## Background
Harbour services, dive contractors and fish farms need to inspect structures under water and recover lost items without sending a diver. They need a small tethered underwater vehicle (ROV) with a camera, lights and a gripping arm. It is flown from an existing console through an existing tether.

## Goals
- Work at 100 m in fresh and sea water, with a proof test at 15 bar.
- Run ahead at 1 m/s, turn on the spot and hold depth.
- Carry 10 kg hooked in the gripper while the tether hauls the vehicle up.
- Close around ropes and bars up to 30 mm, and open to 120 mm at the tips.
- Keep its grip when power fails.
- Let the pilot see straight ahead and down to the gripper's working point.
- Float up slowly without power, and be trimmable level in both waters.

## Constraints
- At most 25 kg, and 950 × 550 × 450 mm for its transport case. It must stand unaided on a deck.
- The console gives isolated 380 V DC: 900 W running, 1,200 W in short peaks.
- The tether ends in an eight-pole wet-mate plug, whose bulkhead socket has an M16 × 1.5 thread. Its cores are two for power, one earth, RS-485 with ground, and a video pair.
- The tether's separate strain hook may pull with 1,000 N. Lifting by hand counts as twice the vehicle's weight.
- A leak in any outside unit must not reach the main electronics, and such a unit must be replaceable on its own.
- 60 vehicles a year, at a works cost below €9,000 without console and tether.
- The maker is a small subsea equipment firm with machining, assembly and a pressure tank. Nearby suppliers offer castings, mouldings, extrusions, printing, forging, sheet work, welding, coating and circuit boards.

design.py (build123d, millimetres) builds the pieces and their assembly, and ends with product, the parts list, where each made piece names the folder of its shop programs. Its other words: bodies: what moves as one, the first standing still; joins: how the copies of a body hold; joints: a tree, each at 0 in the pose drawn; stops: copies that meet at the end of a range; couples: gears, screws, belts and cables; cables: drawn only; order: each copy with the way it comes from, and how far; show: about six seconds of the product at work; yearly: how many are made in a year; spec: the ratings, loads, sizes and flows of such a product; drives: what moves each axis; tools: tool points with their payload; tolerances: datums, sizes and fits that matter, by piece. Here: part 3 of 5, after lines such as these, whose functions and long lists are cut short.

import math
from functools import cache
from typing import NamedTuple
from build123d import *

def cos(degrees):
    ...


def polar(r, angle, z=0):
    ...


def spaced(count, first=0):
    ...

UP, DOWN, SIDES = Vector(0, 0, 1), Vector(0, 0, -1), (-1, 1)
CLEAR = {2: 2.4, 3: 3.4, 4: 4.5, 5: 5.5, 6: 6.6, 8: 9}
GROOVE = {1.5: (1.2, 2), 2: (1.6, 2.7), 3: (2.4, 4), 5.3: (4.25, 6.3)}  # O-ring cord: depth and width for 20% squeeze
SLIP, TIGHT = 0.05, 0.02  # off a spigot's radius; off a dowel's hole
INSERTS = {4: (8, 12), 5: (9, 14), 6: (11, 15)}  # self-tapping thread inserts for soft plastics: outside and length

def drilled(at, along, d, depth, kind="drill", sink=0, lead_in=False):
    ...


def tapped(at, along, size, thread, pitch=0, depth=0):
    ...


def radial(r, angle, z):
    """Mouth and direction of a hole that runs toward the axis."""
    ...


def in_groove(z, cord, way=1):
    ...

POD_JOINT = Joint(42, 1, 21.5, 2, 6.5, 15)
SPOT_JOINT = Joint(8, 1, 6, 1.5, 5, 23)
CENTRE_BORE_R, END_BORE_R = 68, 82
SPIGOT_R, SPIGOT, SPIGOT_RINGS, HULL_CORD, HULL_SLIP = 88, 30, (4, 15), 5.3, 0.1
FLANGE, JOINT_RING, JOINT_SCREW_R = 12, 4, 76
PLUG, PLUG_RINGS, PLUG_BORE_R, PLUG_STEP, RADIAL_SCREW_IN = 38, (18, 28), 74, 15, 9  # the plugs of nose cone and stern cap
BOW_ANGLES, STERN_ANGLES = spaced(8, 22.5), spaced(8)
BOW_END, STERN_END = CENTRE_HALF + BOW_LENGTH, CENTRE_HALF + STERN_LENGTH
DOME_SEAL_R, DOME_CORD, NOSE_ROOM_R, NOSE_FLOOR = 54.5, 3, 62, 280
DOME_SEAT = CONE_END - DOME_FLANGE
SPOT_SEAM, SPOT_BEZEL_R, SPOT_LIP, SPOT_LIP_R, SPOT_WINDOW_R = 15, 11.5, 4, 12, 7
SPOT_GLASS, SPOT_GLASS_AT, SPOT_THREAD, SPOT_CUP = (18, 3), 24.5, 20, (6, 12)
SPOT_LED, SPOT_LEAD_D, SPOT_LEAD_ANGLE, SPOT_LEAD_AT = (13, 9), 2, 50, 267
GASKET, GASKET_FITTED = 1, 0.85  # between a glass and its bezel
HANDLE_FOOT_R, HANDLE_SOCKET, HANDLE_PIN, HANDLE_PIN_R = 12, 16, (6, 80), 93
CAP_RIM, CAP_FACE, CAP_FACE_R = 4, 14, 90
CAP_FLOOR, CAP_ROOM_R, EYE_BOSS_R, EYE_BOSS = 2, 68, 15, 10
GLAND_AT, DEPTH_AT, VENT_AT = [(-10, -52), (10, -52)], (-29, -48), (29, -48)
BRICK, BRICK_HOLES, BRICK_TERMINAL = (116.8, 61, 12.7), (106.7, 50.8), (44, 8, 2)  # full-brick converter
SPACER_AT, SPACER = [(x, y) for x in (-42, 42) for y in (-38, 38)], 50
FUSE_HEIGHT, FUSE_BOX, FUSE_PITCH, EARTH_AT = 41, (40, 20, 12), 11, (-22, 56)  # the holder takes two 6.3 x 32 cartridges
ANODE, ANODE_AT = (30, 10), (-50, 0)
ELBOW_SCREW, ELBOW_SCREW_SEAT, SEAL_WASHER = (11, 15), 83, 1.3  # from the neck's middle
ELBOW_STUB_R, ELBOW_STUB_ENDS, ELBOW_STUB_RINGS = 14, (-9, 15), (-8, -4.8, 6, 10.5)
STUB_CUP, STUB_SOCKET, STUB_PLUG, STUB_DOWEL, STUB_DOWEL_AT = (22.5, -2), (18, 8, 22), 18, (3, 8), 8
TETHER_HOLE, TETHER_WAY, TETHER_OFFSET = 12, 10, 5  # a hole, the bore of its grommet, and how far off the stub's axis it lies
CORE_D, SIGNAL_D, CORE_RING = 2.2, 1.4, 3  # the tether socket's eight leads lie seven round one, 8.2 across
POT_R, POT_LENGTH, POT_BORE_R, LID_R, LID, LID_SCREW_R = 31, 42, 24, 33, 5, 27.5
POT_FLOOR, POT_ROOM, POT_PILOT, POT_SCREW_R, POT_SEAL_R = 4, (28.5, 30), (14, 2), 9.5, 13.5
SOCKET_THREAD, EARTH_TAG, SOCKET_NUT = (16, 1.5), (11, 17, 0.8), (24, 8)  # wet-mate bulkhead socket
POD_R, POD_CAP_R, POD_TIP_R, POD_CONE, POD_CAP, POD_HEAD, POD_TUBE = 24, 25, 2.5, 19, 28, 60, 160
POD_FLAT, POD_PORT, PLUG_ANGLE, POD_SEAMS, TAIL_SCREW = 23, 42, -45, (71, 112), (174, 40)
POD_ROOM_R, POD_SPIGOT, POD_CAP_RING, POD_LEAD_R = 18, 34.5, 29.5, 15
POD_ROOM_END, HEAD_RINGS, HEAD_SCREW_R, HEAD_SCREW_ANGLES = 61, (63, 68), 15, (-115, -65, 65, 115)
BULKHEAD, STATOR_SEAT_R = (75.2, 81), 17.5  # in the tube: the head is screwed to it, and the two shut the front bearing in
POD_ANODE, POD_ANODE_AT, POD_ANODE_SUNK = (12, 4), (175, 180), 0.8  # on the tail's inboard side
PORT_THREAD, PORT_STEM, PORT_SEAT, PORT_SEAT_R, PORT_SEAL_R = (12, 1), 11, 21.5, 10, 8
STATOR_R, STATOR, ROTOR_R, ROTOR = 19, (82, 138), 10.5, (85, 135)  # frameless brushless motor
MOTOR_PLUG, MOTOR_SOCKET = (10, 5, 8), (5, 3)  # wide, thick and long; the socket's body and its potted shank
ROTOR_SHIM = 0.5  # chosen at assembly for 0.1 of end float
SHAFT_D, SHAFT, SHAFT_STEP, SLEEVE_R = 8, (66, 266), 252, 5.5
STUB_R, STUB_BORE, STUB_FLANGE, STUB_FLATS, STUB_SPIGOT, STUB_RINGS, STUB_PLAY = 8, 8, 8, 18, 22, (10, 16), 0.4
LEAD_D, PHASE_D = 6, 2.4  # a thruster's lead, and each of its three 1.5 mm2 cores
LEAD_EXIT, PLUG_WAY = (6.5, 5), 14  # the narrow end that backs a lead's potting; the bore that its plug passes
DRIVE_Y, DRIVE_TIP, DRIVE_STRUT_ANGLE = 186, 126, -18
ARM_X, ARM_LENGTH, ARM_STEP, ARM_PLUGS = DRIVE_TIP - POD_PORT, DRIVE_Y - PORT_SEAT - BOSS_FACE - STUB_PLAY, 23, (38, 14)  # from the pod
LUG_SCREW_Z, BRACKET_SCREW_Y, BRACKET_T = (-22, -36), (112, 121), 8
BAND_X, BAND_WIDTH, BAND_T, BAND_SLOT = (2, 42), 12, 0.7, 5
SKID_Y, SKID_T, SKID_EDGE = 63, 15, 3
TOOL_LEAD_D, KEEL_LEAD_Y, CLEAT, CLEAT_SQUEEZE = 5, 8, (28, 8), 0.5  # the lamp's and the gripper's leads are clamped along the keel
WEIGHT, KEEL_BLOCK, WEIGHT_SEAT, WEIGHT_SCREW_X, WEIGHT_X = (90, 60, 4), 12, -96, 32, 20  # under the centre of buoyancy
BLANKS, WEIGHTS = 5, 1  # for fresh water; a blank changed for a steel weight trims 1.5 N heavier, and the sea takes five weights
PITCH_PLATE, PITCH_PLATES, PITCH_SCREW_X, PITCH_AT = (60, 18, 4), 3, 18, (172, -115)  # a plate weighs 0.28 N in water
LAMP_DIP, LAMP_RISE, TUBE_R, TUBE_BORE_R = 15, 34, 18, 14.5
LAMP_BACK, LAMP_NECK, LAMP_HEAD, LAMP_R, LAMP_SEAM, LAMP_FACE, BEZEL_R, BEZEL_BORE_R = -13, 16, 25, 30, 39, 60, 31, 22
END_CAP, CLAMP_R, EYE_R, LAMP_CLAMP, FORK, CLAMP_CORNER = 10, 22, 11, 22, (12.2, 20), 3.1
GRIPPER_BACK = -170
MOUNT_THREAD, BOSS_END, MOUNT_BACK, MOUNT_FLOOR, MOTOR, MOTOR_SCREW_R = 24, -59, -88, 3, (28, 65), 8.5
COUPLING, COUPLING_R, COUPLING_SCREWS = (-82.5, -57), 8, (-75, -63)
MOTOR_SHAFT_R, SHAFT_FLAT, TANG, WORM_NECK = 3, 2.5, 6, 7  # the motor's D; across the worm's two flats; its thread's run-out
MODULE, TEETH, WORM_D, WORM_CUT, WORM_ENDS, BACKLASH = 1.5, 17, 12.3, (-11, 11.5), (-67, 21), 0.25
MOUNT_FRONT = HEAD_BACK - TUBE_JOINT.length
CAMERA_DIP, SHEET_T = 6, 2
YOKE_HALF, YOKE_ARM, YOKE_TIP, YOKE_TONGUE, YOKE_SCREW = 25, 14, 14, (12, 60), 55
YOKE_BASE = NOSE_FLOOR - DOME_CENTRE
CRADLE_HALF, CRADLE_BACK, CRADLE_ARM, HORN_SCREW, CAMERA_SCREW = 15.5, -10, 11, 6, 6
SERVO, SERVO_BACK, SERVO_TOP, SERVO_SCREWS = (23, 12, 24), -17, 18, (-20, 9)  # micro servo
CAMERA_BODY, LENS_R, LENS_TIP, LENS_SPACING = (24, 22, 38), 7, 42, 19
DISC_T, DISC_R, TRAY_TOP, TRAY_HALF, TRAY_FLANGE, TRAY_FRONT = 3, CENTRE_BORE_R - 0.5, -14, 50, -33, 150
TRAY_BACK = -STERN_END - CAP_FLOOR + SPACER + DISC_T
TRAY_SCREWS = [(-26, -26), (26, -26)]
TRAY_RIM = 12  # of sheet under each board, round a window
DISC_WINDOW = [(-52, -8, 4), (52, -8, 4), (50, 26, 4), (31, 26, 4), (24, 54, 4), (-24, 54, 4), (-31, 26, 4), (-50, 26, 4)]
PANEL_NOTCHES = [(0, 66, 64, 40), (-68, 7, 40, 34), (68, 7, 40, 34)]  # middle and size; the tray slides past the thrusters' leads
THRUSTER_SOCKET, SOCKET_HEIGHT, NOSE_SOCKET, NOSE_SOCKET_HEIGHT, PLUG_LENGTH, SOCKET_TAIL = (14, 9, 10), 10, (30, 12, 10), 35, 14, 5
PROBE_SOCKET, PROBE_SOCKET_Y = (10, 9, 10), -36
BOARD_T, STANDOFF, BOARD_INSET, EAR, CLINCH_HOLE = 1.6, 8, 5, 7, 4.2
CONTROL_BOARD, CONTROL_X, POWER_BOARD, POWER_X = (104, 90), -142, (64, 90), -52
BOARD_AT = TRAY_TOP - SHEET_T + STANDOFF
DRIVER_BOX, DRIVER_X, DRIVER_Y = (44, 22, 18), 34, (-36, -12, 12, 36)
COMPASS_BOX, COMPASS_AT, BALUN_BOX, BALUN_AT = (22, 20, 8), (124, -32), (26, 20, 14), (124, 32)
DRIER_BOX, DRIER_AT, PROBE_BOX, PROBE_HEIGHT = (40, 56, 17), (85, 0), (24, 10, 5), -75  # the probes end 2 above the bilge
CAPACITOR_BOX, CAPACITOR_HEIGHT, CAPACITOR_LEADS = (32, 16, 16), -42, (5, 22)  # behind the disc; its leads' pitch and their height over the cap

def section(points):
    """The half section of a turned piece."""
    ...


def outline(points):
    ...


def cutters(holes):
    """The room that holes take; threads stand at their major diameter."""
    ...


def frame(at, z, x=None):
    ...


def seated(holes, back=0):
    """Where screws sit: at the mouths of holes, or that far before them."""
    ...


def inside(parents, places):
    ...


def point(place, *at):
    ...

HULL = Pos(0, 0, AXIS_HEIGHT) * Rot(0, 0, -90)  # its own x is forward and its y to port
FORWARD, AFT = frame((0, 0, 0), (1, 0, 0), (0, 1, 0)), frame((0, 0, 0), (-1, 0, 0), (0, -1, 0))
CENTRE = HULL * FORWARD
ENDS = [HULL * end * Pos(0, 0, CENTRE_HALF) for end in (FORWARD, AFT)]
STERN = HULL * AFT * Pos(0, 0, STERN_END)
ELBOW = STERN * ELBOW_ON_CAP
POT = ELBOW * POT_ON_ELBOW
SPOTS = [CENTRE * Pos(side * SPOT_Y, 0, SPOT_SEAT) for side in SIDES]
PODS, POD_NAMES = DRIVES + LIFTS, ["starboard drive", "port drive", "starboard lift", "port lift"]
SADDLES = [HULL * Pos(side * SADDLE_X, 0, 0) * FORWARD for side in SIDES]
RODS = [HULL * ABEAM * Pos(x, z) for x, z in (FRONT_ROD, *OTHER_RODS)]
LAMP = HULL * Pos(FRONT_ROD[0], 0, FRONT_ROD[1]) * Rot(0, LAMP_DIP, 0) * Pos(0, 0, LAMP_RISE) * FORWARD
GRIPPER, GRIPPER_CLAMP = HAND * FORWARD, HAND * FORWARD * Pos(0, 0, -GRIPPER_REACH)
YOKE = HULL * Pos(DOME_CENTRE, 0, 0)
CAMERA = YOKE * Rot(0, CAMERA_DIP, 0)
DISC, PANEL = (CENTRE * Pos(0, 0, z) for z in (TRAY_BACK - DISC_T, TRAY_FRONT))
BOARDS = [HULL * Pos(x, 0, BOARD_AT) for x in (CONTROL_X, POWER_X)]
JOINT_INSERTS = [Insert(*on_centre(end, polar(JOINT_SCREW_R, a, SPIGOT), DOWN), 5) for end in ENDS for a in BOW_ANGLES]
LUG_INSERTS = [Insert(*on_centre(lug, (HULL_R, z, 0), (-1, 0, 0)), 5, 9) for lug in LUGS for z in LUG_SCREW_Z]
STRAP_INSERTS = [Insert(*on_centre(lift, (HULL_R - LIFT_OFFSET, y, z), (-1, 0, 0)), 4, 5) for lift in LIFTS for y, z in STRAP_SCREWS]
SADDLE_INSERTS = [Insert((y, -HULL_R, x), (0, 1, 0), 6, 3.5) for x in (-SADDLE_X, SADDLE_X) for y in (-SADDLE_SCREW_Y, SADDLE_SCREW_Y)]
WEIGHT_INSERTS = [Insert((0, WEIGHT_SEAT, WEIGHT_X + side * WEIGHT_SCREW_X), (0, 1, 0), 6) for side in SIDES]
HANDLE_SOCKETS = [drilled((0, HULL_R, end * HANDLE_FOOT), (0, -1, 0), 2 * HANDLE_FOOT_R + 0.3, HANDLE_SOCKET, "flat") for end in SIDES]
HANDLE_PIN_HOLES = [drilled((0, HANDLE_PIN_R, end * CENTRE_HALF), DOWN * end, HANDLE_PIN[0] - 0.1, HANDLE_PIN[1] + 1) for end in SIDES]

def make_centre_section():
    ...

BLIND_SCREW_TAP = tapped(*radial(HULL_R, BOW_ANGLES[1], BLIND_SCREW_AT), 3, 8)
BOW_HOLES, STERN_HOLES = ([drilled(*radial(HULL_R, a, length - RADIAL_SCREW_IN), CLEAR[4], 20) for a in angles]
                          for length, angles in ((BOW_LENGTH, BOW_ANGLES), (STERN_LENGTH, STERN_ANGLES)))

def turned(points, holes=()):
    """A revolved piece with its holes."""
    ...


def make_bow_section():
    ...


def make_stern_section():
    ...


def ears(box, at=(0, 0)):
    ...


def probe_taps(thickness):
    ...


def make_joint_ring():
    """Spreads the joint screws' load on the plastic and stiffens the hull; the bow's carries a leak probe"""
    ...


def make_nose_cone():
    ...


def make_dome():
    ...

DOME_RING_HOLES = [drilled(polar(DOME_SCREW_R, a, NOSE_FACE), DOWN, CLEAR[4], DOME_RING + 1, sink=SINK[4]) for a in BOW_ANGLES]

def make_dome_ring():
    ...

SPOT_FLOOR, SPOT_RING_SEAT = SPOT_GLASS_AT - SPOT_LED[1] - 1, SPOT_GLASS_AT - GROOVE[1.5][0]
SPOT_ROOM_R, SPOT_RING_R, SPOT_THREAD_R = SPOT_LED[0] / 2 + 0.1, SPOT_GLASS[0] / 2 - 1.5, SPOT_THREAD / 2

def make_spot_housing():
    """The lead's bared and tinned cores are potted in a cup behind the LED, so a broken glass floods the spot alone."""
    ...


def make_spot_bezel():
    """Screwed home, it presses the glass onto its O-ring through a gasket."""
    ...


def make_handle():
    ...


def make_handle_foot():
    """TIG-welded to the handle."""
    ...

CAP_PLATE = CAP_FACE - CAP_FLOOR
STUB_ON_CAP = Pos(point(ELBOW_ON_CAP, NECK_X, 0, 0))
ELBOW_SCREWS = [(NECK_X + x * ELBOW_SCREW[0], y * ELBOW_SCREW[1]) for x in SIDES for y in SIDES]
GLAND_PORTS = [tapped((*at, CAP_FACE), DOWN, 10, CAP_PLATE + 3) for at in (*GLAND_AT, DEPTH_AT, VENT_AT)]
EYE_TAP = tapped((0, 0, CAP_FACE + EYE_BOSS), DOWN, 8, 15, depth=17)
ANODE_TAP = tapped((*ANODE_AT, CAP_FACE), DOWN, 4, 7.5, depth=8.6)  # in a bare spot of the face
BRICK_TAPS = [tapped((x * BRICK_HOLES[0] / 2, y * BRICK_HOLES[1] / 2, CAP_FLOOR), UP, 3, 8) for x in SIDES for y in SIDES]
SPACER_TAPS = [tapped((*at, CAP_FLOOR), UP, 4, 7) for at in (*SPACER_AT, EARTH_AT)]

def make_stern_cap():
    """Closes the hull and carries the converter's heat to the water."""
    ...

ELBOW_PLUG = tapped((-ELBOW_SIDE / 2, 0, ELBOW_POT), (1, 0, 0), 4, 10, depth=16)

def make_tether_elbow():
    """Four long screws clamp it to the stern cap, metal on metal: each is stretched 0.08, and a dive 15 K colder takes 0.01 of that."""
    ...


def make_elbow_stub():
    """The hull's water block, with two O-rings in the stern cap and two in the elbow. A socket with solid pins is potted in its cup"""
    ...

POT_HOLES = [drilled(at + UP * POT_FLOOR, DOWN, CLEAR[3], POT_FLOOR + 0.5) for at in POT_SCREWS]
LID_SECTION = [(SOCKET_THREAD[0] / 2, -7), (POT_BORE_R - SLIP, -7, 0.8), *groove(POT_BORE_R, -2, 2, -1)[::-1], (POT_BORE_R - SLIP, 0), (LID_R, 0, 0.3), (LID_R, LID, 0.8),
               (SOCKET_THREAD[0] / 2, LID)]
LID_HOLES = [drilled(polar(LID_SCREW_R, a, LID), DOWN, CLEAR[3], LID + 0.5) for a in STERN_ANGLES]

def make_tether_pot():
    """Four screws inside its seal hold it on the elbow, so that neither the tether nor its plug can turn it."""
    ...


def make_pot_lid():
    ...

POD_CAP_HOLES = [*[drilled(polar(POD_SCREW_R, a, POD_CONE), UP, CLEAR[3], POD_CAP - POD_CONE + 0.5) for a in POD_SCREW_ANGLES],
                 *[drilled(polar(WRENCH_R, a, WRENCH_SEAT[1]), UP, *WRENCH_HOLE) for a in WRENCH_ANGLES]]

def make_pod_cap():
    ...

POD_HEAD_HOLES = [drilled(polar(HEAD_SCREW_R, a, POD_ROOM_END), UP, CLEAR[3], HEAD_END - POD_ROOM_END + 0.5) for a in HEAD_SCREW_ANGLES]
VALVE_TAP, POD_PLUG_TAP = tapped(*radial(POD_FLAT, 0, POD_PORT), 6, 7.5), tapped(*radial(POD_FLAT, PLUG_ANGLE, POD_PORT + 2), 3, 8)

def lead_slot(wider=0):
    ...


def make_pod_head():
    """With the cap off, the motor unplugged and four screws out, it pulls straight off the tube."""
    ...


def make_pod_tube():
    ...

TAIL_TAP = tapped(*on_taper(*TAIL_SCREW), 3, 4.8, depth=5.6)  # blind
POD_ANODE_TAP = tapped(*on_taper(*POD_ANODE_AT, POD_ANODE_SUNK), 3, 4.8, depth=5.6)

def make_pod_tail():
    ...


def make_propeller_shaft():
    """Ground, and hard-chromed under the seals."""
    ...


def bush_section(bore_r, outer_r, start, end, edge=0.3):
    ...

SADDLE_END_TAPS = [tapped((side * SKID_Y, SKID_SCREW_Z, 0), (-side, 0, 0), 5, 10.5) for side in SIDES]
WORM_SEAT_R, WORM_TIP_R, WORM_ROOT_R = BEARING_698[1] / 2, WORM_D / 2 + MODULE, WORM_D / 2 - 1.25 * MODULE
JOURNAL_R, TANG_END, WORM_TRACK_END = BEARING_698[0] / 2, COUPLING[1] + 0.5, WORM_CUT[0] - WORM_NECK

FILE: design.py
MOUNT_SECTION = [(5, MOUNT_BACK), (TUBE_BORE_R - 0.3, MOUNT_BACK, 0.5), (TUBE_BORE_R - 0.3, MOUNT_FRONT, 0.3), (MOUNT_THREAD / 2, MOUNT_FRONT), (MOUNT_THREAD / 2, BOSS_END - 1),
                 (MOUNT_THREAD / 2 + 0.25, BOSS_END - 1),
                 (MOUNT_THREAD / 2 + 0.25, BOSS_END - 4), (11.5, BOSS_END - 4), (11.5, MOUNT_BACK + MOUNT_FLOOR), (5, MOUNT_BACK + MOUNT_FLOOR)]
MOTOR_HOLES = [drilled((side * MOTOR_SCREW_R, 0, MOUNT_BACK), UP, CLEAR[3], MOUNT_FLOOR + 0.5) for side in SIDES]
KEY_HOLES = [drilled(*radial(TUBE_BORE_R, 90, z), 5, 5) for z in COUPLING_SCREWS]


@cache
def make_motor_mount():
    return turned(MOUNT_SECTION, MOTOR_HOLES + KEY_HOLES)


COUPLING_BORE = (MOTOR_SHAFT_R + 0.03, SHAFT_FLAT + 0.03)  # broached to the motor's D: its radius and its flat
TANG_FLOOR = WORM_ENDS[0] - 0.5
COUPLING_TAPS = [tapped(*radial(COUPLING_R, 90, z), 4, 6.5, depth=7.6) for z in COUPLING_SCREWS]  # on the shafts' round sides, so the flats are whole


def coupling_bore():
    with BuildSketch() as bore:
        Circle(COUPLING_BORE[0])
        with Locations((0, -COUPLING_BORE[1])):
            Rectangle(COUPLING_R, 1, align=(Align.CENTER, Align.MAX), mode=Mode.SUBTRACT)
    return bore.face()


def tang_pocket():
    with BuildSketch() as pocket:
        RectangleRounded(TANG + 2 * SLIP, 2 * (JOURNAL_R + SLIP), 1.55)
    return pocket.face()


def coupling_section(bore_r):
    return [(bore_r, COUPLING[0]), (COUPLING_R, COUPLING[0], 0.3), (COUPLING_R, COUPLING[1], 0.3), (bore_r, COUPLING[1])]


@cache
def make_coupling():
    """Hardened and tempered. It takes the whole flat of the motor's shaft and 10 of the worm's tang; its set screws only keep it in place."""
    bore, pocket = Pos(0, 0, COUPLING[0]) * coupling_bore(), Pos(0, 0, TANG_FLOOR) * tang_pocket()
    with BuildPart() as part:
        revolve(section(coupling_section(0)), Axis.Z)
        extrude(bore, COUPLING[1] - COUPLING[0], dir=UP, mode=Mode.SUBTRACT)
        extrude(pocket, COUPLING[1] - TANG_FLOOR, dir=UP, mode=Mode.SUBTRACT)
        add(cutters(COUPLING_TAPS), mode=Mode.SUBTRACT)
    return part.part


# ================================================================ camera mount and tray
def channel(back, half, reach):
    """The section of a sheet U that opens toward +x: its web's outside at back, its legs' outsides at half."""
    t = SHEET_T
    return outline([(reach, -half), (reach, t - half), (back + t, t - half, t), (back + t, half - t, t), (reach, half - t), (reach, half), (back, half, 2 * t),
                    (back, -half, 2 * t)])


YOKE_OUTSIDE = YOKE_HALF + SHEET_T
SERVO_NOTCH = (SERVO_BACK - 0.3, SERVO_BACK + SERVO[0] + 0.3, -SERVO[1] / 2 - 0.3)  # from, to, floor
YOKE_HOLES = [drilled((YOKE_BASE - SHEET_T, 0, side * YOKE_SCREW), (1, 0, 0), CLEAR[3], SHEET_T) for side in SIDES]
SERVO_HOLES = [drilled((x, YOKE_OUTSIDE, 0), (0, -1, 0), CLEAR[2], SHEET_T) for x in SERVO_SCREWS]
TILT_BUSH_HOLE = drilled((0, -YOKE_OUTSIDE, 0), (0, 1, 0), 4.5, SHEET_T + 1, "ream")


@cache
def make_camera_yoke():
    with BuildPart() as part:
        extrude(channel(YOKE_BASE - SHEET_T, YOKE_OUTSIDE, YOKE_TIP), YOKE_ARM, both=True)
        with BuildSketch(Plane.YZ.offset(YOKE_BASE)):
            RectangleRounded(2 * YOKE_TONGUE[0], 2 * YOKE_TONGUE[1], 6)
        extrude(amount=-SHEET_T)
        with Locations((SERVO_NOTCH[0], YOKE_HALF, SERVO_NOTCH[2])):
            Box(SERVO_NOTCH[1] - SERVO_NOTCH[0], SHEET_T, 2 * YOKE_ARM, align=Align.MIN, mode=Mode.SUBTRACT)
        add(cutters([*YOKE_HOLES, *SERVO_HOLES, TILT_BUSH_HOLE]), mode=Mode.SUBTRACT)
    return part.part


CAMERA_HOLES = [drilled((CRADLE_BACK, 0, side * CAMERA_SCREW), (1, 0, 0), CLEAR[2], SHEET_T) for side in SIDES]
HORN_HOLES = [drilled((0, end * CRADLE_HALF, side * HORN_SCREW), (0, -end, 0), d, SHEET_T) for end, d in ((1, CLEAR[2]), (-1, 4)) for side in SIDES]
TILT_TAP = tapped((0, -CRADLE_HALF, 0), (0, 1, 0), 2, SHEET_T + 1)


@cache
def make_camera_cradle():
    with BuildPart() as part:
        extrude(channel(CRADLE_BACK, CRADLE_HALF, CRADLE_ARM), CRADLE_ARM, both=True)
        add(cutters([*CAMERA_HOLES, *HORN_HOLES, TILT_TAP]), mode=Mode.SUBTRACT)
    return part.part


def board_holes(size):
    return [(x * (size[0] / 2 - BOARD_INSET), y * (size[1] / 2 - BOARD_INSET)) for x in SIDES for y in SIDES]


STANDOFF_AT = [(x + dx, y) for x, size in ((CONTROL_X, CONTROL_BOARD), (POWER_X, POWER_BOARD)) for dx, y in board_holes(size)]
TRAY_UNITS = [*[(DRIVER_BOX, (DRIVER_X, y)) for y in DRIVER_Y], (COMPASS_BOX, COMPASS_AT), (BALUN_BOX, BALUN_AT)]
STANDOFF_HOLES = [drilled((*at, TRAY_TOP), DOWN, CLINCH_HOLE, SHEET_T + 1) for at in STANDOFF_AT]
CLINCH_HOLES = [*[drilled((*at, TRAY_TOP - SHEET_T), UP, CLINCH_HOLE, SHEET_T + 1) for unit in TRAY_UNITS for at in ears(*unit)],
                *[drilled((*at, TRAY_TOP), DOWN, CLINCH_HOLE, SHEET_T + 1) for at in ears(DRIER_BOX, DRIER_AT)]]
TRAY_END_HOLES = [drilled((x, y, z), (along, 0, 0), CLEAR[4], SHEET_T) for x, along in ((TRAY_BACK, 1), (TRAY_FRONT, -1)) for y, z in TRAY_SCREWS]


def tray_windows():
    with BuildSketch() as plan:
        for x, size in ((CONTROL_X, CONTROL_BOARD), (POWER_X, POWER_BOARD)):
            with Locations((x, 0)):
                RectangleRounded(size[0] - 2 * TRAY_RIM, size[1] - 2 * TRAY_RIM, 8)
    return plan.faces()


@cache
def make_tray():
    windows = [Pos(0, 0, TRAY_TOP) * face for face in tray_windows()]
    plane = Plane(((TRAY_BACK + TRAY_FRONT) / 2, 0, 0), x_dir=(0, 0, -1), z_dir=(0, 1, 0))
    with BuildPart() as part:
        extrude(plane * channel(-TRAY_TOP, (TRAY_FRONT - TRAY_BACK) / 2, -TRAY_FLANGE), TRAY_HALF, both=True)
        extrude(windows, SHEET_T, dir=DOWN, mode=Mode.SUBTRACT)
        add(cutters(STANDOFF_HOLES + CLINCH_HOLES + TRAY_END_HOLES), mode=Mode.SUBTRACT)
    return part.part


DISC_TAPS = [*probe_taps(DISC_T), *[tapped((*at, 0), UP, 3, DISC_T + 1.5) for at in ears(CAPACITOR_BOX, (0, CAPACITOR_HEIGHT))]]


@cache
def make_tray_disc():
    with BuildPart() as part:
        with BuildSketch():
            with Locations((0, PROBE_HEIGHT - PROBE_BOX[1] / 2)):  # a tongue holds the leak probe down in the bilge
                RectangleRounded(PROBE_BOX[0] + 2 * EAR + 2, 3 * PROBE_BOX[1], 4, align=(Align.CENTER, Align.MIN))
            Circle(END_BORE_R - 1, mode=Mode.INTERSECT)
            Circle(DISC_R)
            add(outline(DISC_WINDOW), mode=Mode.SUBTRACT)
            with Locations(SPACER_AT + TRAY_SCREWS):
                Circle(CLEAR[4] / 2, mode=Mode.SUBTRACT)
        extrude(amount=DISC_T)
        add(cutters(DISC_TAPS), mode=Mode.SUBTRACT)
    return part.part

PANEL_SOCKETS = [*[(THRUSTER_SOCKET, Pos(y, SOCKET_HEIGHT, DISC_T) * Rot(0, 0, 90)) for y in DRIVER_Y], (NOSE_SOCKET, Pos(0, NOSE_SOCKET_HEIGHT, DISC_T)),
                 (PROBE_SOCKET, Pos(PROBE_SOCKET_Y, NOSE_SOCKET_HEIGHT, DISC_T))]
PANEL_TAPS = [tapped(point(place, *at, 0), DOWN, 3, DISC_T + 1.5) for box, place in PANEL_SOCKETS for at in ears(box)]


@cache
def make_plug_panel():
    """Steadies the tray's front in the hull. With the nose off, six plugs are pulled here and the tray comes out aft"""
    with BuildPart() as part:
        with BuildSketch():
            Circle(DISC_R)
            for x, y, width, height in PANEL_NOTCHES:
                with Locations((x, y)):
                    RectangleRounded(width, height, 4, mode=Mode.SUBTRACT)
            for box, place in PANEL_SOCKETS:
                with Locations(place * Pos(0, 0, -DISC_T)):
                    RectangleRounded(box[0] - 3, box[1] - 3, 1.5, mode=Mode.SUBTRACT)
            with Locations(TRAY_SCREWS):
                Circle(CLEAR[4] / 2, mode=Mode.SUBTRACT)
        extrude(amount=DISC_T)
        add(cutters(PANEL_TAPS), mode=Mode.SUBTRACT)
    return part.part


def bare_board(size):
    with BuildPart() as part:
        with BuildSketch():
            Rectangle(*size)
            with Locations(board_holes(size)):
                Circle(1.6, mode=Mode.SUBTRACT)
        extrude(amount=BOARD_T)
    return part.part


@cache
def make_control_board():
    return bare_board(CONTROL_BOARD)


@cache
def make_power_board():
    return bare_board(POWER_BOARD)


# ================================================================ bought parts
HEADS = {"ISO4762": {2: (3.8, 2, 1.5), 3: (5.5, 3, 2.5), 4: (7, 4, 3), 5: (8.5, 5, 4), 6: (10, 6, 5)},  # across, high, key
         "ISO7380": {3: (5.7, 1.65, 2), 4: (7.6, 2.2, 2.5), 5: (9.5, 2.75, 3)}, "ISO10642": {4: (8.96, 2.48, 2.5)}, "ISO4026": {3: (3, 0, 1.5), 4: (4, 0, 2)}}
NUTS = {4: (7, 3.2, 5), 6: (10, 5.2, 7), 8: (13, 6.8, 8.8)}  # ISO 10511: flats, body, overall
WASHERS = {4: (4.3, 9, 0.8), 5: (5.3, 10, 1), 6: (6.4, 12, 1.6)}  # ISO 7089
WIDE_WASHER = (8.4, 24, 2)  # ISO 7093
EAR_T = 2


def hexagon(flats, start, end):
    return Solid.extrude(Face(Wire.make_polygon([polar(flats / 2 / cos(30), a, start) for a in spaced(6)])), (0, 0, end - start))


@cache
def screw(standard, d, length):
    across, high, key = HEADS[standard][d]
    r, head = d / 2, across / 2
    top = {"ISO4762": [(r, 0), (head, 0), (head, high, high / 10), (0, high)],
           "ISO7380": [(r, 0), (head, 0), (head, 0.15 * high), (0.8 * head, 0.6 * high), (0.45 * head, high), (0, high)],
           "ISO10642": [(r, -high), (head, 0), (0, 0)], "ISO4026": [(r, 0), (0, 0)]}[standard]
    with BuildPart() as part:
        revolve(section([(0, -length), (r, -length, 0.1 * d), *top]), Axis.Z)
        add(hexagon(key, top[-1][1] - 0.45 * d, top[-1][1]), mode=Mode.SUBTRACT)
    return part.part


def cap_screw(d, length):
    return screw("ISO4762", d, length)


def button_screw(d, length):
    return screw("ISO7380", d, length)


@cache
def lock_nut(d):
    flats, body, high = NUTS[d]
    with BuildPart() as part:
        add(hexagon(flats, 0, body))
        revolve(section([(0, body), (0.47 * flats, body), (0.4 * flats, high), (0, high)]), Axis.Z)
        Cylinder(d / 2, 3 * high, mode=Mode.SUBTRACT)
    return part.part


@cache
def small_nut():
    """ISO 4032 M2."""
    with BuildPart() as part:
        add(hexagon(4, 0, 1.6))
        Cylinder(1, 4, mode=Mode.SUBTRACT)
    return part.part


@cache
def socket_nut():
    """ISO 4035 M16 x 1.5."""
    with BuildPart() as part:
        add(hexagon(SOCKET_NUT[0], 0, SOCKET_NUT[1]))
        Cylinder(SOCKET_THREAD[0] / 2, 3 * SOCKET_NUT[1], mode=Mode.SUBTRACT)
    return part.part


@cache
def earth_tag():
    r, reach, thick = EARTH_TAG
    with BuildPart() as part:
        with BuildSketch():
            Circle(r)
            SlotCenterPoint((reach / 2, 0), (reach, 0), 6)
            Circle(SOCKET_THREAD[0] / 2 + 0.2, mode=Mode.SUBTRACT)
        extrude(amount=thick)
    return part.part


def thread_insert(size, length=0):
    outside, length = INSERTS[size][0], length or INSERTS[size][1]
    return ring(size, outside, length, -length)


def potting(length):
    """The resin round the lead, in a penetrator of that length."""
    start = MOTOR_SOCKET[1] - PORT_STEM
    return ring(LEAD_D, STUB_BORE - 0.04, length + STUB_SPIGOT - LEAD_EXIT[1] - start, start)


@cache
def motor_socket():
    """Potted into a penetrator's stem, and small enough to pass the port's thread with it."""
    with BuildPart() as part:
        with BuildSketch(Plane.XY.offset(-PORT_STEM)):
            SlotOverall(*MOTOR_PLUG[:2])
        extrude(amount=-MOTOR_SOCKET[0])
        with BuildSketch(Plane.XY.offset(-PORT_STEM)):
            Circle(STUB_BORE / 2 - SLIP)
        extrude(amount=MOTOR_SOCKET[1])
    return part.part


@cache
def motor_plug():
    with BuildPart() as part:
        with BuildSketch(Plane.XY.offset(-PORT_STEM - MOTOR_SOCKET[0])):
            SlotOverall(*MOTOR_PLUG[:2])
        extrude(amount=-MOTOR_PLUG[2])
    return part.part


@cache
def lead_grommet():
    """Round sleeving, flattened by the head's slot."""
    outside, bore = (Pos(0, 0, POD_ROOM_END) * lead_slot(wider) for wider in (0.06, -2))
    with BuildPart() as part:
        extrude(outside, BULKHEAD[1] - POD_ROOM_END, dir=UP)
        extrude(bore, BULKHEAD[1] - POD_ROOM_END, dir=UP, mode=Mode.SUBTRACT)
    return part.part


# The tether's eight leads: two poles, earth, then five for signals.
CORE_PLACES = [*[polar(CORE_RING, spaced(7)[k]) for k in (0, 6, 4, 1, 2, 5, 3)], Vector()]
CORE_SIZES = [CORE_D] * 3 + [SIGNAL_D] * 5  # behind the water block


@cache
def tether_potting():
    with BuildPart() as part:
        with BuildSketch(Plane.XY.offset(STUB_CUP[1])):
            Circle(STUB_CUP[0] / 2 - 0.02)
            for at, d in zip(CORE_PLACES, CORE_SIZES):
                with Locations((at.X, at.Y - TETHER_OFFSET)):
                    Circle(d / 2, mode=Mode.SUBTRACT)
        extrude(amount=ELBOW_STUB_ENDS[1] - STUB_CUP[1] - 1)
        with BuildSketch(Plane.XY.offset(STUB_SOCKET[1])):
            Circle(STUB_SOCKET[0] / 2 + 0.02)
        extrude(amount=STUB_SOCKET[2], mode=Mode.SUBTRACT)
    return part.part


@cache
def pod_anode():
    return turned([(CLEAR[3] / 2, 0), (POD_ANODE[0] / 2, 0), (POD_ANODE[0] / 2, POD_ANODE[1], 1.5), (CLEAR[3] / 2, POD_ANODE[1])])


@cache
def clinch_nut():
    return turned([(1.5, -0.9), (CLINCH_HOLE / 2, -0.9), (CLINCH_HOLE / 2, 0), (3.15, 0), (3.15, 1.5), (1.5, 1.5)])


@cache
def ring(bore, outside, high, start=0):
    return turned([(bore / 2, start), (outside / 2, start), (outside / 2, start + high), (bore / 2, start + high)])


@cache
def o_ring(bore, cord):
    with BuildPart() as part:
        Torus((bore + cord) / 2, cord / 2)
    return part.part


@cache
def dowel(d, length):
    return turned([(0, 0), (d / 2, 0, 0.3), (d / 2, length, 0.3), (0, length)])


@cache
def bearing(size, inner):
    bore, outside, width = size
    split_r = (bore + 0.32 * (outside - bore)) / 2
    return turned(bush_section(bore / 2, split_r, 0, width) if inner else bush_section(split_r + 0.1, outside / 2, 0, width))


@cache
def lip_seal(size):
    bore, outside, width = size
    return turned([(bore / 2 + 0.4, 0), (outside / 2, 0, 0.5), (outside / 2, width), (outside / 2 - 1.2, width), (outside / 2 - 1.2, 1.5), (bore / 2 + 1.4, 1.5),
                   (bore / 2 + 1.4, width - 1),
                   (bore / 2 + 0.4, width - 1), (bore / 2 - 0.15, width - 2)])


@cache
def flanged_bush(bore, outside, length, flange, thick):
    return turned([(bore / 2, -thick), (flange / 2, -thick), (flange / 2, 0), (outside / 2, 0), (outside / 2, length - thick, 0.2), (bore / 2, length - thick)])


@cache
def fitting(size, stem, head, high, tail, bore=0):
    """A threaded bulkhead fitting with its seal under the head: stem toward -z, then a head and a round tail (diameter, length)."""
    with BuildPart() as part:
        revolve(section([(bore / 2, -stem), (size / 2, -stem, 0.6), (size / 2, 0), (head / 2, 0), (head / 2, 1.5), (tail[0] / 2, 1.5), (tail[0] / 2, high + tail[1], 0.8),
                         (bore / 2, high + tail[1])]), Axis.Z)
        add(hexagon(head * cos(30) - 0.2, 1.5, high) - Solid.make_cylinder(tail[0] / 2 - 0.5, high + 1))
    return part.part


CABLE_GLAND, DEPTH_SENSOR, VENT_PLUG = (10, 11, 16, 8, (12, 9), TOOL_LEAD_D), (10, 12, 16, 8, (9, 2)), (10, 11, 16, 7, (10, 5))
TOOL_SOCKET, LAMP_SOCKET, TOOL_PLUG = (10, 12, 16, 6, (11, 9)), (10, 12, 16, 6, (13, 9)), (7, 31)  # two shell sizes: neither plug fits the other's socket
POD_VALVE, TETHER_SOCKET = (6, 5, 13, 4, (7.5, 12)), (SOCKET_THREAD[0], 23, 22, 4, (15, 1))
SMALL_SEAL = (3.1, 6, 1)  # bonded seal washer M3


@cache
def tool_plug(socket_size):
    """Its locking sleeve goes over the socket's tail."""
    (start, end), (d, tail) = TOOL_PLUG, socket_size[4]
    floor, r = socket_size[3] + tail, d / 2
    return turned([(r, start), (r + 2, start, 0.5), (r + 2, floor + 5, 1), (r, floor + 5), (4, end), (0, end), (0, floor), (r, floor)])


@cache
def eye_bolt():
    """DIN 580 M8."""
    with BuildPart() as part:
        revolve(section([(0, -13), (4, -13, 0.6), (4, 0), (10, 0), (10, 3), (6, 7), (0, 7)]), Axis.Z)
        with Locations((0, 0, 18)):
            Torus(14, 4, rotation=(0, 90, 0))
    return part.part


@cache
def band_clamp():
    """Round a drive pod and the bar of its bracket; x outboard, y up."""
    bar = POD_R + BAND_SLOT
    lean = math.degrees(math.atan2(BRACKET_T / 2, -bar) - math.acos(POD_R / math.hypot(bar, BRACKET_T / 2)))

    def loop(t):
        ends, corners = [polar(POD_R + t, side * lean) for side in SIDES], [Vector(-bar - t, side * (BRACKET_T / 2 + 0.7 * t)) for side in SIDES]
        return Face(Wire([Edge.make_three_point_arc(ends[0], (POD_R + t, 0), ends[1]), *Wire.make_polygon([ends[0], *corners, ends[1]], close=False).edges()]))

    with BuildPart() as part:
        extrude(loop(BAND_T), BAND_WIDTH / 2, both=True)
        extrude(loop(0), BAND_WIDTH, both=True, mode=Mode.SUBTRACT)
    return part.part


@cache
def band_screw():
    with BuildPart() as part:
        with Locations((0, -POD_R - 4.5, 0)):
            Box(14, 9, BAND_WIDTH)
            Cylinder(3, 24, rotation=(0, 90, 0))
        Cylinder(POD_R + BAND_T, 2 * BAND_WIDTH, mode=Mode.SUBTRACT)
    return part.part


@cache
def circlip():
    """DIN 472 for a bore of 19."""
    with BuildPart() as part:
        add(ring(15.6, 2 * WORM_SEAT_R + 1, 1))
        Box(3, 20, 4, align=(Align.CENTER, Align.MIN, Align.CENTER), mode=Mode.SUBTRACT)
    return part.part


MOTOR_TAPS = [tapped((side * MOTOR_SCREW_R, 0, MOUNT_BACK), DOWN, 3, 5) for side in SIDES]


@cache
def gearmotor():
    back, r = MOUNT_BACK - MOTOR[1], MOTOR[0] / 2
    return turned([(0, back), (r - 0.2, back, 1), (r - 0.2, back + 34), (r, back + 34), (r, MOUNT_BACK, 0.5), (4.95, MOUNT_BACK), (4.95, MOUNT_BACK + 2), (3.05, MOUNT_BACK + 2),
                   (3.05, MOUNT_BACK - 10), (0, MOUNT_BACK - 10)], MOTOR_TAPS)


@cache
def gearmotor_shaft():
    with BuildPart() as part:
        revolve(section([(0, MOUNT_BACK - 10), (MOTOR_SHAFT_R, MOUNT_BACK - 10), (MOTOR_SHAFT_R, WORM_ENDS[0] - 1, 0.4), (0, WORM_ENDS[0] - 1)]), Axis.Z)
        with Locations((0, -SHAFT_FLAT, COUPLING[0] - 0.5)):
            Box(2 * MOTOR_SHAFT_R, 1, COUPLING[1] - COUPLING[0], align=(Align.CENTER, Align.MAX, Align.MIN), mode=Mode.SUBTRACT)
    return part.part


SERVO_EARS = [drilled((x, YOKE_HALF - EAR_T, 0), (0, 1, 0), 2.2, EAR_T) for x in SERVO_SCREWS]
HORN_TAPS = [tapped((0, CRADLE_HALF, side * HORN_SCREW), (0, 1, 0), 2, 2, depth=2.1) for side in SIDES]


@cache
def servo():
    with BuildPart() as part:
        with Locations((SERVO_BACK, SERVO_TOP, 0)):
            Box(SERVO[0], SERVO[2], SERVO[1], align=(Align.MIN, Align.MIN, Align.CENTER))
        with Locations((sum(SERVO_SCREWS) / 2, YOKE_HALF, 0)):
            Box(SERVO_SCREWS[1] - SERVO_SCREWS[0] + 5, EAR_T, SERVO[1], align=(Align.CENTER, Align.MAX, Align.CENTER))
        add(cutters([*SERVO_EARS, drilled((0, SERVO_TOP, 0), (0, 1, 0), 5, 6, "flat")]), mode=Mode.SUBTRACT)
    return part.part


@cache
def servo_horn():
    with BuildPart() as part:
        with Locations(frame((0, CRADLE_HALF, 0), (0, 1, 0))):
            Cylinder(HORN_SCREW + 2.5, 2, align=(Align.CENTER, Align.CENTER, Align.MIN))
            Cylinder(2.45, SERVO_TOP + 6 - CRADLE_HALF, align=(Align.CENTER, Align.CENTER, Align.MIN))
        add(cutters(HORN_TAPS), mode=Mode.SUBTRACT)
    return part.part


CAMERA_TAPS = [tapped((CRADLE_BACK + SHEET_T, 0, side * CAMERA_SCREW), (1, 0, 0), 2, 5) for side in SIDES]


@cache
def camera():
    """A colour lens on the tilt axis and a low-light lens above it."""
    back = CRADLE_BACK + SHEET_T
    with BuildPart() as part:
        with Locations((back, 0, -CRADLE_ARM)):
            Box(*CAMERA_BODY, align=(Align.MIN, Align.CENTER, Align.MIN))
        fillet(part.edges().filter_by(Axis.X), 3)
        for z, tip in ((0, LENS_TIP), (LENS_SPACING, LENS_TIP - 6)):
            barrel = section([(0, 10), (LENS_R - 1, 10), (LENS_R - 1, tip - 7), (LENS_R, tip - 7), (LENS_R, tip, 0.6), (4.5, tip), (4, tip - 1.5), (0, tip - 0.8)])
            revolve(frame((0, 0, z), (1, 0, 0)) * barrel, Axis((0, 0, z), (1, 0, 0)))
        add(cutters(CAMERA_TAPS), mode=Mode.SUBTRACT)
    return part.part


TILT_SHOULDER = YOKE_OUTSIDE + 0.5 - CRADLE_HALF


@cache
def shoulder_screw():
    """Its origin is the shoulder's end."""
    with BuildPart() as part:
        revolve(section([(0, -4), (1, -4, 0.2), (1, 0), (1.48, 0), (1.48, TILT_SHOULDER), (2.5, TILT_SHOULDER), (2.5, TILT_SHOULDER + 2, 0.2), (0, TILT_SHOULDER + 2)]), Axis.Z)
        add(hexagon(2, TILT_SHOULDER + 0.8, TILT_SHOULDER + 2), mode=Mode.SUBTRACT)
    return part.part


@cache
def module(box):
    """A cased electronic unit with two screw ears."""
    with BuildPart() as part:
        Box(*box, align=(Align.CENTER, Align.CENTER, Align.MIN))
        fillet(part.edges().group_by(Axis.Z)[-1], 1)
        with BuildSketch():
            RectangleRounded(box[0] + 2 * EAR, min(box[1] - 2, 10), 3)
            with Locations(ears(box)):
                Circle(CLEAR[3] / 2, mode=Mode.SUBTRACT)
        extrude(amount=EAR_T)
    return part.part


@cache
def panel_socket(box):
    with BuildPart() as part:
        add(module(box))
        with BuildSketch():
            RectangleRounded(box[0] - 4, box[1] - 4, 1.5)
        extrude(amount=-DISC_T - SOCKET_TAIL)
    return part.part


@cache
def panel_plug(box):
    with BuildPart() as part:
        with BuildSketch(Plane.XY.offset(box[2])):
            add(outline([(x * (box[0] / 2 - 1 - (y > 0)), y * (box[1] / 2 - 1), 1.5) for x, y in ((-1, -1), (1, -1), (1, 1), (-1, 1))]))  # keyed by its shape
        extrude(amount=PLUG_LENGTH)
    return part.part


@cache
def converter():
    with BuildPart() as part:
        Box(*BRICK, align=(Align.CENTER, Align.CENTER, Align.MIN))
        fillet(part.edges().filter_by(Axis.Z), 3)
        with GridLocations(*BRICK_HOLES, 2, 2):
            Cylinder(CLEAR[3] / 2, 3 * BRICK[2], mode=Mode.SUBTRACT)
        with GridLocations(2 * BRICK_TERMINAL[0], 2 * BRICK_TERMINAL[1], 2, 2):  # terminals
            Cylinder(3, BRICK[2] + BRICK_TERMINAL[2], align=(Align.CENTER, Align.CENTER, Align.MIN))
    return part.part


@cache
def hex_spacer():
    with BuildPart() as part:
        add(hexagon(7, 0, SPACER))
        Cylinder(2, 6, align=(Align.CENTER, Align.CENTER, Align.MAX))
        add(cutters([tapped((0, 0, SPACER), DOWN, 4, 10)]), mode=Mode.SUBTRACT)
    return part.part


@cache
def led(d, high):
    return turned([(0, 0), (d / 2, 0), (d / 2, high - 0.5), (d / 2 - 1.5, high), (0, high)])


@cache
def glass(d, thick):
    return turned([(0, 0), (d / 2, 0, 0.2), (d / 2, thick, 0.2), (0, thick)])


# ================================================================ places of the small parts
def along_z(*heights):
    return [Pos(0, 0, z) for z in heights]


def heads(holes, back):
    """Screws that bear that far inside the holes' mouths."""
    return seated(holes, -back)


PLUG_SEALS = along_z(*[-in_groove(z, HULL_CORD) for z in PLUG_RINGS])
NOSE = CENTRE * Pos(0, 0, BOW_END)
POD_PORTS = inside(PODS, [frame((-PORT_SEAT, 0, POD_PORT), (-1, 0, 0), (0, 1, 0))])
ARMS, STUBS = [at * Rot(0, 0, turn) for at, turn in zip(POD_PORTS, (0, 180))], POD_PORTS[2:]
PENETRATORS = [*[(at, ARM_LENGTH) for at in ARMS], *[(at, STUB_FLANGE) for at in STUBS]]
SPIGOT_SEALS = [at * Pos(0, 0, length + in_groove(z, 2)) for at, length in PENETRATORS for z in STUB_RINGS]
ELBOW_STUB = STERN * STUB_ON_CAP
HANDLE_FEET = [CENTRE * frame(h.at, -h.along, UP * end) for h, end in zip(HANDLE_SOCKETS, SIDES)]
HANDLE_PINS = inside([CENTRE], seated(HANDLE_PIN_HOLES, -HANDLE_PIN[1] - 0.5))
INSERT_TOPS = {name: inside([CENTRE], [insert.top() for insert in inserts]) for name, inserts in (
    ("Joint", JOINT_INSERTS), ("Lug", LUG_INSERTS), ("Strap", STRAP_INSERTS), ("Saddle", SADDLE_INSERTS), ("Weight", WEIGHT_INSERTS))}
BANDS = [HULL * Pos(x, side * DRIVE_Y, 0) * end for side, end in zip(SIDES, (AFT, FORWARD)) for x in BAND_X]
LID_AT = POT * Pos(0, 0, POT_LENGTH)
LAMP_CAP, GRIPPER_CAP = LAMP * Pos(0, 0, LAMP_BACK), GRIPPER * Pos(0, 0, GRIPPER_BACK)
CAP_INSIDE = STERN * Pos(0, 0, CAP_FLOOR) * Rot(0, 180, 0)  # the centre section's directions
TOOL_SOCKETS = inside([STERN], seated(GLAND_PORTS[:2]))
GLANDS = [cap * Pos(0, 0, -END_CAP) * Rot(180, 0, 0) for cap in (LAMP_CAP, GRIPPER_CAP)]
UNDER_LID = LID_AT * Pos(0, 0, LID_SECTION[0][1]) * Rot(0, 180, 0)
SOCKETS = [PANEL * place for box, place in PANEL_SOCKETS]
KEEL = HULL * Pos(WEIGHT_X, 0, WEIGHT_SEAT - KEEL_BLOCK)
TRIM = [KEEL * Pos(0, 0, -(k + 1) * WEIGHT[2]) for k in range(BLANKS + WEIGHTS)]
PITCH_SEATS = [HULL * frame((end * PITCH_AT[0], side * SKID_Y, PITCH_AT[1]), (0, -side, 0), (1, 0, 0)) for side in SIDES for end in SIDES]
PITCH_TOPS = inside(PITCH_SEATS, [Pos(side * PITCH_SCREW_X, 0) for side in SIDES])
ROD_ENDS = inside(RODS, [Rot(turn, 0, 0) * Pos(0, 0, SKID_Y + SKID_T) for turn in (0, 180)])
SKID_SCREWS = inside(SADDLES, seated(SADDLE_END_TAPS[::-1], SKID_T))
TRAY_NUTS = inside([HULL], [frame(h.at + h.along * SHEET_T, h.along) for h in TRAY_END_HOLES])
UNITS = [HULL * Pos(*at, TRAY_TOP) for box, at in TRAY_UNITS]
DRIER = HULL * Pos(*DRIER_AT, TRAY_TOP - SHEET_T) * Rot(180, 0, 0)
PROBES = [DISC * Pos(0, PROBE_HEIGHT, 0) * Rot(0, 180, 0), ENDS[0] * Pos(0, PROBE_HEIGHT, SPIGOT + FLANGE + JOINT_RING)]
FUSE, EARTH = CAP_INSIDE * Pos(0, FUSE_HEIGHT, 0), STERN * seated(SPACER_TAPS)[-1]
CAPACITOR = DISC * Pos(0, CAPACITOR_HEIGHT, 0) * Rot(0, 180, 0)
EAR_SCREWS = [place * Pos(*at, EAR_T) for place, box in [*zip(UNITS, [unit[0] for unit in TRAY_UNITS]), (DRIER, DRIER_BOX)] for at in ears(box)]
LOOSE_UNIT_SCREWS = [place * Pos(*at, EAR_T) for place, box in ((PROBES[0], PROBE_BOX), (FUSE, FUSE_BOX), (CAPACITOR, CAPACITOR_BOX)) for at in ears(box)]
SOCKET_SCREWS = inside([PANEL], seated(PANEL_TAPS, EAR_T))

if __name__ == "__main__":
    assembly = Compound(children=[
        CENTRE * make_centre_section(),  # Centre section-1
        *[at * thread_insert(5) for at in INSERT_TOPS["Joint"]],  # Joint insert
        *[at * thread_insert(5) for at in INSERT_TOPS["Lug"]],  # Lug insert
        *[at * thread_insert(4) for at in INSERT_TOPS["Strap"]],  # Strap insert
        *[at * thread_insert(6) for at in INSERT_TOPS["Saddle"]],  # Saddle insert
        *[at * thread_insert(6) for at in INSERT_TOPS["Weight"]],  # Weight insert
        ENDS[0] * make_bow_section(),  # Bow section-1
        ENDS[0] * seated([BLIND_SCREW_TAP])[0] * button_screw(3, 6),  # Blind screw-1
        ENDS[1] * make_stern_section(),  # Stern section-1
        *[at * o_ring(167, HULL_CORD) for at in inside(ENDS, along_z(*[in_groove(z, HULL_CORD) for z in SPIGOT_RINGS]))],  # Joint O-ring
        *[at * make_joint_ring() for at in inside(ENDS, along_z(SPIGOT + FLANGE))],  # Joint ring
        *[end * Pos(polar(JOINT_SCREW_R, a, SPIGOT + FLANGE + JOINT_RING)) * cap_screw(5, 30) for end in ENDS for a in BOW_ANGLES],  # Joint screw
        CENTRE * make_handle(),  # Handle-1
        *[at * make_handle_foot() for at in HANDLE_FEET],  # Handle foot
        *[at * dowel(*HANDLE_PIN) for at in HANDLE_PINS],  # Handle pin

        CENTRE * make_nose_cone(),  # Nose cone-1
        *[at * o_ring(155, HULL_CORD) for at in inside([NOSE, STERN], PLUG_SEALS)],  # Plug O-ring
        *[at * cap_screw(4, 30) for at in inside(ENDS[:1], seated(BOW_HOLES))],  # Bow screw
        CENTRE * make_dome(),  # Dome-1
        CENTRE * Pos(0, 0, DOME_SEAT - GROOVE[DOME_CORD][0] / 2) * o_ring(106, DOME_CORD),  # Dome O-ring-1
        CENTRE * make_dome_ring(),  # Dome ring-1
        *[at * screw("ISO10642", 4, 16) for at in inside([CENTRE], seated(DOME_RING_HOLES))],  # Dome screw
        *[at * make_spot_housing() for at in SPOTS],  # Spot housing
        *[at * SPOT_JOINT.ring(0, -1) * o_ring(9.5, 1.5) for at in SPOTS],  # Spot O-ring
        *[at * ring(SPOT_LEAD_D, SPOT_CUP[0] - 0.04, SPOT_CUP[1] - 0.5, SPOT_FLOOR - SPOT_CUP[1]) for at in SPOTS],  # Spot potting
        *[at * led(*SPOT_LED) for at in inside(SPOTS, along_z(SPOT_FLOOR))],  # Spot LED
        *[at * o_ring(2 * SPOT_RING_R, 1.5) for at in inside(SPOTS, along_z((SPOT_RING_SEAT + SPOT_GLASS_AT) / 2))],  # Glass O-ring
        *[at * glass(*SPOT_GLASS) for at in inside(SPOTS, along_z(SPOT_GLASS_AT))],  # Spot glass
        *[at * ring(2 * SPOT_WINDOW_R, SPOT_GLASS[0], GASKET) for at in inside(SPOTS, along_z(SPOT_GLASS_AT + SPOT_GLASS[1]))],  # Spot gasket
        *[at * make_spot_bezel() for at in SPOTS],  # Spot bezel
        YOKE * make_camera_yoke(),  # Camera yoke-1
        *[at * cap_screw(3, 10) for at in inside([YOKE], seated(YOKE_HOLES))],  # Yoke screw
        YOKE * servo(),  # Tilt servo-1
        *[at * cap_screw(2, 6) for at in inside([YOKE], seated(SERVO_HOLES))],  # Servo screw
        *[at * small_nut() for at in inside([YOKE], seated(SERVO_EARS))],  # Servo nut
        YOKE * frame((0, -YOKE_HALF, 0), (0, -1, 0)) * flanged_bush(3, 4.5, 3, 7.5, 0.75),  # Tilt bush-1
        CAMERA * servo_horn(),  # Servo horn-1
        CAMERA * make_camera_cradle(),  # Camera cradle-1
        *[at * cap_screw(2, 4) for at in inside([CAMERA], seated(HORN_TAPS, SHEET_T))],  # Horn screw
        CAMERA * camera(),  # Camera-1
        *[at * cap_screw(2, 6) for at in inside([CAMERA], seated(CAMERA_HOLES))],  # Camera screw
        CAMERA * seated([TILT_TAP])[0] * shoulder_screw(),  # Tilt pivot-1

        STERN * make_stern_cap(),  # Stern cap-1
        *[at * cap_screw(4, 25) for at in inside(ENDS[1:], seated(STERN_HOLES))],  # Stern screw
        STERN * seated([EYE_TAP])[0] * eye_bolt(),  # Tow eye-1
        TOOL_SOCKETS[0] * fitting(*TOOL_SOCKET),  # Tool socket-1
        TOOL_SOCKETS[0] * tool_plug(TOOL_SOCKET),  # Tool plug-1
        TOOL_SOCKETS[1] * fitting(*LAMP_SOCKET),  # Lamp socket-1
        TOOL_SOCKETS[1] * tool_plug(LAMP_SOCKET),  # Lamp plug-1
        STERN * Pos(*DEPTH_AT, CAP_FACE) * fitting(*DEPTH_SENSOR),  # Depth sensor-1
        STERN * Pos(*VENT_AT, CAP_FACE) * fitting(*VENT_PLUG),  # Vent plug-1
        STERN * seated([ANODE_TAP])[0] * ring(CLEAR[4], *ANODE),  # Anode-1
        STERN * seated([ANODE_TAP], ANODE[1])[0] * cap_screw(4, 16),  # Anode screw-1
        ELBOW_STUB * make_elbow_stub(),  # Elbow stub-1
        *[at * o_ring(25, 1.5) for at in inside([ELBOW_STUB], along_z(*[in_groove(z, 1.5) for z in ELBOW_STUB_RINGS]))],  # Elbow O-ring
        ELBOW_STUB * Pos(0, STUB_DOWEL_AT, 0.5 - CAP_PLATE) * dowel(*STUB_DOWEL),  # Stub dowel-1
        ELBOW_STUB * Pos(0, -TETHER_OFFSET) * ring(TETHER_WAY, TETHER_HOLE + 0.1, CAP_PLATE + STUB_CUP[1], -CAP_PLATE),  # Tether grommet-1
        ELBOW_STUB * tether_potting(),  # Tether potting-1
        ELBOW_STUB * Pos(0, 0, STUB_SOCKET[1]) * dowel(STUB_SOCKET[0], STUB_SOCKET[2] - STUB_SOCKET[1]),  # Stub socket-1
        ELBOW_STUB * Pos(0, 0, STUB_SOCKET[2]) * dowel(STUB_SOCKET[0], STUB_PLUG),  # Stub plug-1
        ELBOW * make_tether_elbow(),  # Tether elbow-1

        *[ELBOW * Pos(*at, ELBOW_SCREW_SEAT) * cap_screw(4, 90) for at in ELBOW_SCREWS],  # Elbow screw
        ELBOW * seated([ELBOW_PLUG])[0] * ring(4.1, 7.6, SEAL_WASHER),  # Plug seal-1
        ELBOW * seated([ELBOW_PLUG], SEAL_WASHER)[0] * button_screw(4, 10),  # Elbow plug-1
        POT * make_tether_pot(),  # Tether pot-1
        POT * Pos(0, 0, -GROOVE[2][0] / 2) * o_ring(25, 2),  # Pot O-ring-1
        *[at * cap_screw(3, 10) for at in inside([POT], seated(POT_HOLES))],  # Pot screw
        POT * ring(TETHER_WAY, TETHER_HOLE + 0.1, 12, POT_FLOOR - 12),  # Pot grommet-1
        LID_AT * make_pot_lid(),  # Pot lid-1
        LID_AT * Pos(0, 0, -in_groove(2, 2)) * o_ring(44.5, 2),  # Lid O-ring-1
        *[at * cap_screw(3, 12) for at in inside([LID_AT], seated(LID_HOLES))],  # Lid screw
        LID_AT * Pos(0, 0, LID) * fitting(*TETHER_SOCKET),  # Tether socket-1
        UNDER_LID * earth_tag(),  # Earth tag-1
        UNDER_LID * Pos(0, 0, EARTH_TAG[2]) * socket_nut(),  # Socket nut-1

        CAP_INSIDE * converter(),  # Converter-1
        *[at * cap_screw(3, 20) for at in inside([STERN], seated(BRICK_TAPS, BRICK[2]))],  # Converter screw
        FUSE * module(FUSE_BOX),  # Fuse holder-1
        EARTH * ring(4.3, 8, 0.8),  # Earth terminal-1
        EARTH * Pos(0, 0, 0.8) * cap_screw(4, 6),  # Earth screw-1
        *[CAP_INSIDE * Pos(*at) * hex_spacer() for at in SPACER_AT],  # Tray spacer
        DISC * make_tray_disc(),  # Tray disc-1
        CAPACITOR * module(CAPACITOR_BOX),  # Input capacitor-1
        PANEL * make_plug_panel(),  # Plug panel-1
        *[at * panel_socket(THRUSTER_SOCKET) for at in SOCKETS[:4]],  # Thruster socket
        *[at * panel_plug(THRUSTER_SOCKET) for at in SOCKETS[:4]],  # Thruster plug
        SOCKETS[4] * panel_socket(NOSE_SOCKET),  # Nose socket-1
        SOCKETS[4] * panel_plug(NOSE_SOCKET),  # Nose plug-1
        SOCKETS[5] * panel_socket(PROBE_SOCKET),  # Probe socket-1
        SOCKETS[5] * panel_plug(PROBE_SOCKET),  # Probe plug-1
        *[at * cap_screw(3, 6) for at in SOCKET_SCREWS],  # Socket screw
        *[DISC * Pos(*at, DISC_T) * cap_screw(4, 10) for at in SPACER_AT],  # Spacer screw
        HULL * make_tray(),  # Tray-1
        *[at * cap_screw(4, 12) for at in inside([HULL], seated(TRAY_END_HOLES, DISC_T))],  # Tray screw
        *[at * lock_nut(4) for at in TRAY_NUTS],  # Tray nut
        *[HULL * Pos(*at, TRAY_TOP - SHEET_T) * ring(3, CLINCH_HOLE, STANDOFF) for at in STANDOFF_AT],  # Standoff
        *[at * clinch_nut() for at in inside([HULL], seated(CLINCH_HOLES))],  # Clinch nut
        BOARDS[0] * make_control_board(),  # Control board-1
        BOARDS[1] * make_power_board(),  # Power board-1
        *[HULL * Pos(*at, BOARD_AT + BOARD_T) * button_screw(3, 6) for at in STANDOFF_AT],  # Board screw
        *[at * module(DRIVER_BOX) for at in UNITS[:4]],  # Motor driver
        UNITS[4] * module(COMPASS_BOX),  # Compass-1
        UNITS[5] * module(BALUN_BOX),  # Video balun-1
        DRIER * module(DRIER_BOX),  # Desiccant-1
        *[at * module(PROBE_BOX) for at in PROBES],  # Leak probe
        *[PROBES[1] * Pos(*at, EAR_T) * cap_screw(3, 5) for at in ears(PROBE_BOX)],  # Probe screw
        *[at * cap_screw(3, 6) for at in EAR_SCREWS + LOOSE_UNIT_SCREWS],  # Unit screw

        *[pod * make_pod_cap() for pod in PODS],  # Pod cap
        *[at * o_ring(32.5, 2) for at in inside(PODS, along_z(in_groove(POD_CAP_RING, 2)))],  # Cap O-ring
        *[at * cap_screw(3, 16) for at in inside(PODS, seated(POD_CAP_HOLES[:6]))],  # Cap screw
        *[pod * make_pod_head() for pod in PODS],  # Pod head
        *[at * fitting(*POD_VALVE) for at in inside(PODS, seated([VALVE_TAP]))],  # Test valve
        *[at * ring(*SMALL_SEAL) for at in inside(PODS, seated([POD_PLUG_TAP]))],  # Fill seal
        *[at * button_screw(3, 6) for at in inside(PODS, seated([POD_PLUG_TAP], SMALL_SEAL[2]))],  # Fill plug
        *[at * cap_screw(3, 20) for at in inside(PODS, seated(POD_HEAD_HOLES))],  # Head screw
        *[pod * lead_grommet() for pod in PODS],  # Lead grommet
        *[at * motor_socket() for at in POD_PORTS],  # Motor socket
        *[at * motor_plug() for at in POD_PORTS],  # Motor plug
        *[pod * make_pod_tube() for pod in PODS],  # Pod tube
        *[at * o_ring(39.5, 2) for at in inside(PODS, [*along_z(*[in_groove(z, 2) for z in HEAD_RINGS]), POD_JOINT.ring(POD_TUBE, -1)])],  # Pod O-ring
        *[pod * make_pod_tail() for pod in PODS],  # Pod tail
        *[at * button_screw(3, 4) for at in inside(PODS, seated([TAIL_TAP]))],  # Tail screw
        *[at * pod_anode() for at in inside(PODS, seated([POD_ANODE_TAP]))],  # Pod anode
        *[at * cap_screw(3, 8) for at in inside(PODS, seated([POD_ANODE_TAP], POD_ANODE[1]))],  # Pod anode screw
        *[pod * ring(2 * ROTOR_R + 1.4, 2 * STATOR_R - 0.06, STATOR[1] - STATOR[0], STATOR[0]) for pod in PODS],  # Thruster stator
        *[pod * ring(SHAFT_D + 0.05, 2 * ROTOR_R, ROTOR[1] - ROTOR[0], ROTOR[0]) for pod in PODS],  # Thruster rotor
        *[pod * make_propeller_shaft() for pod in PODS],  # Propeller shaft
        *[pod * ring(SHAFT_D + 0.04, 14, ROTOR_SHIM, ROTOR[1]) for pod in PODS],  # Rotor shim
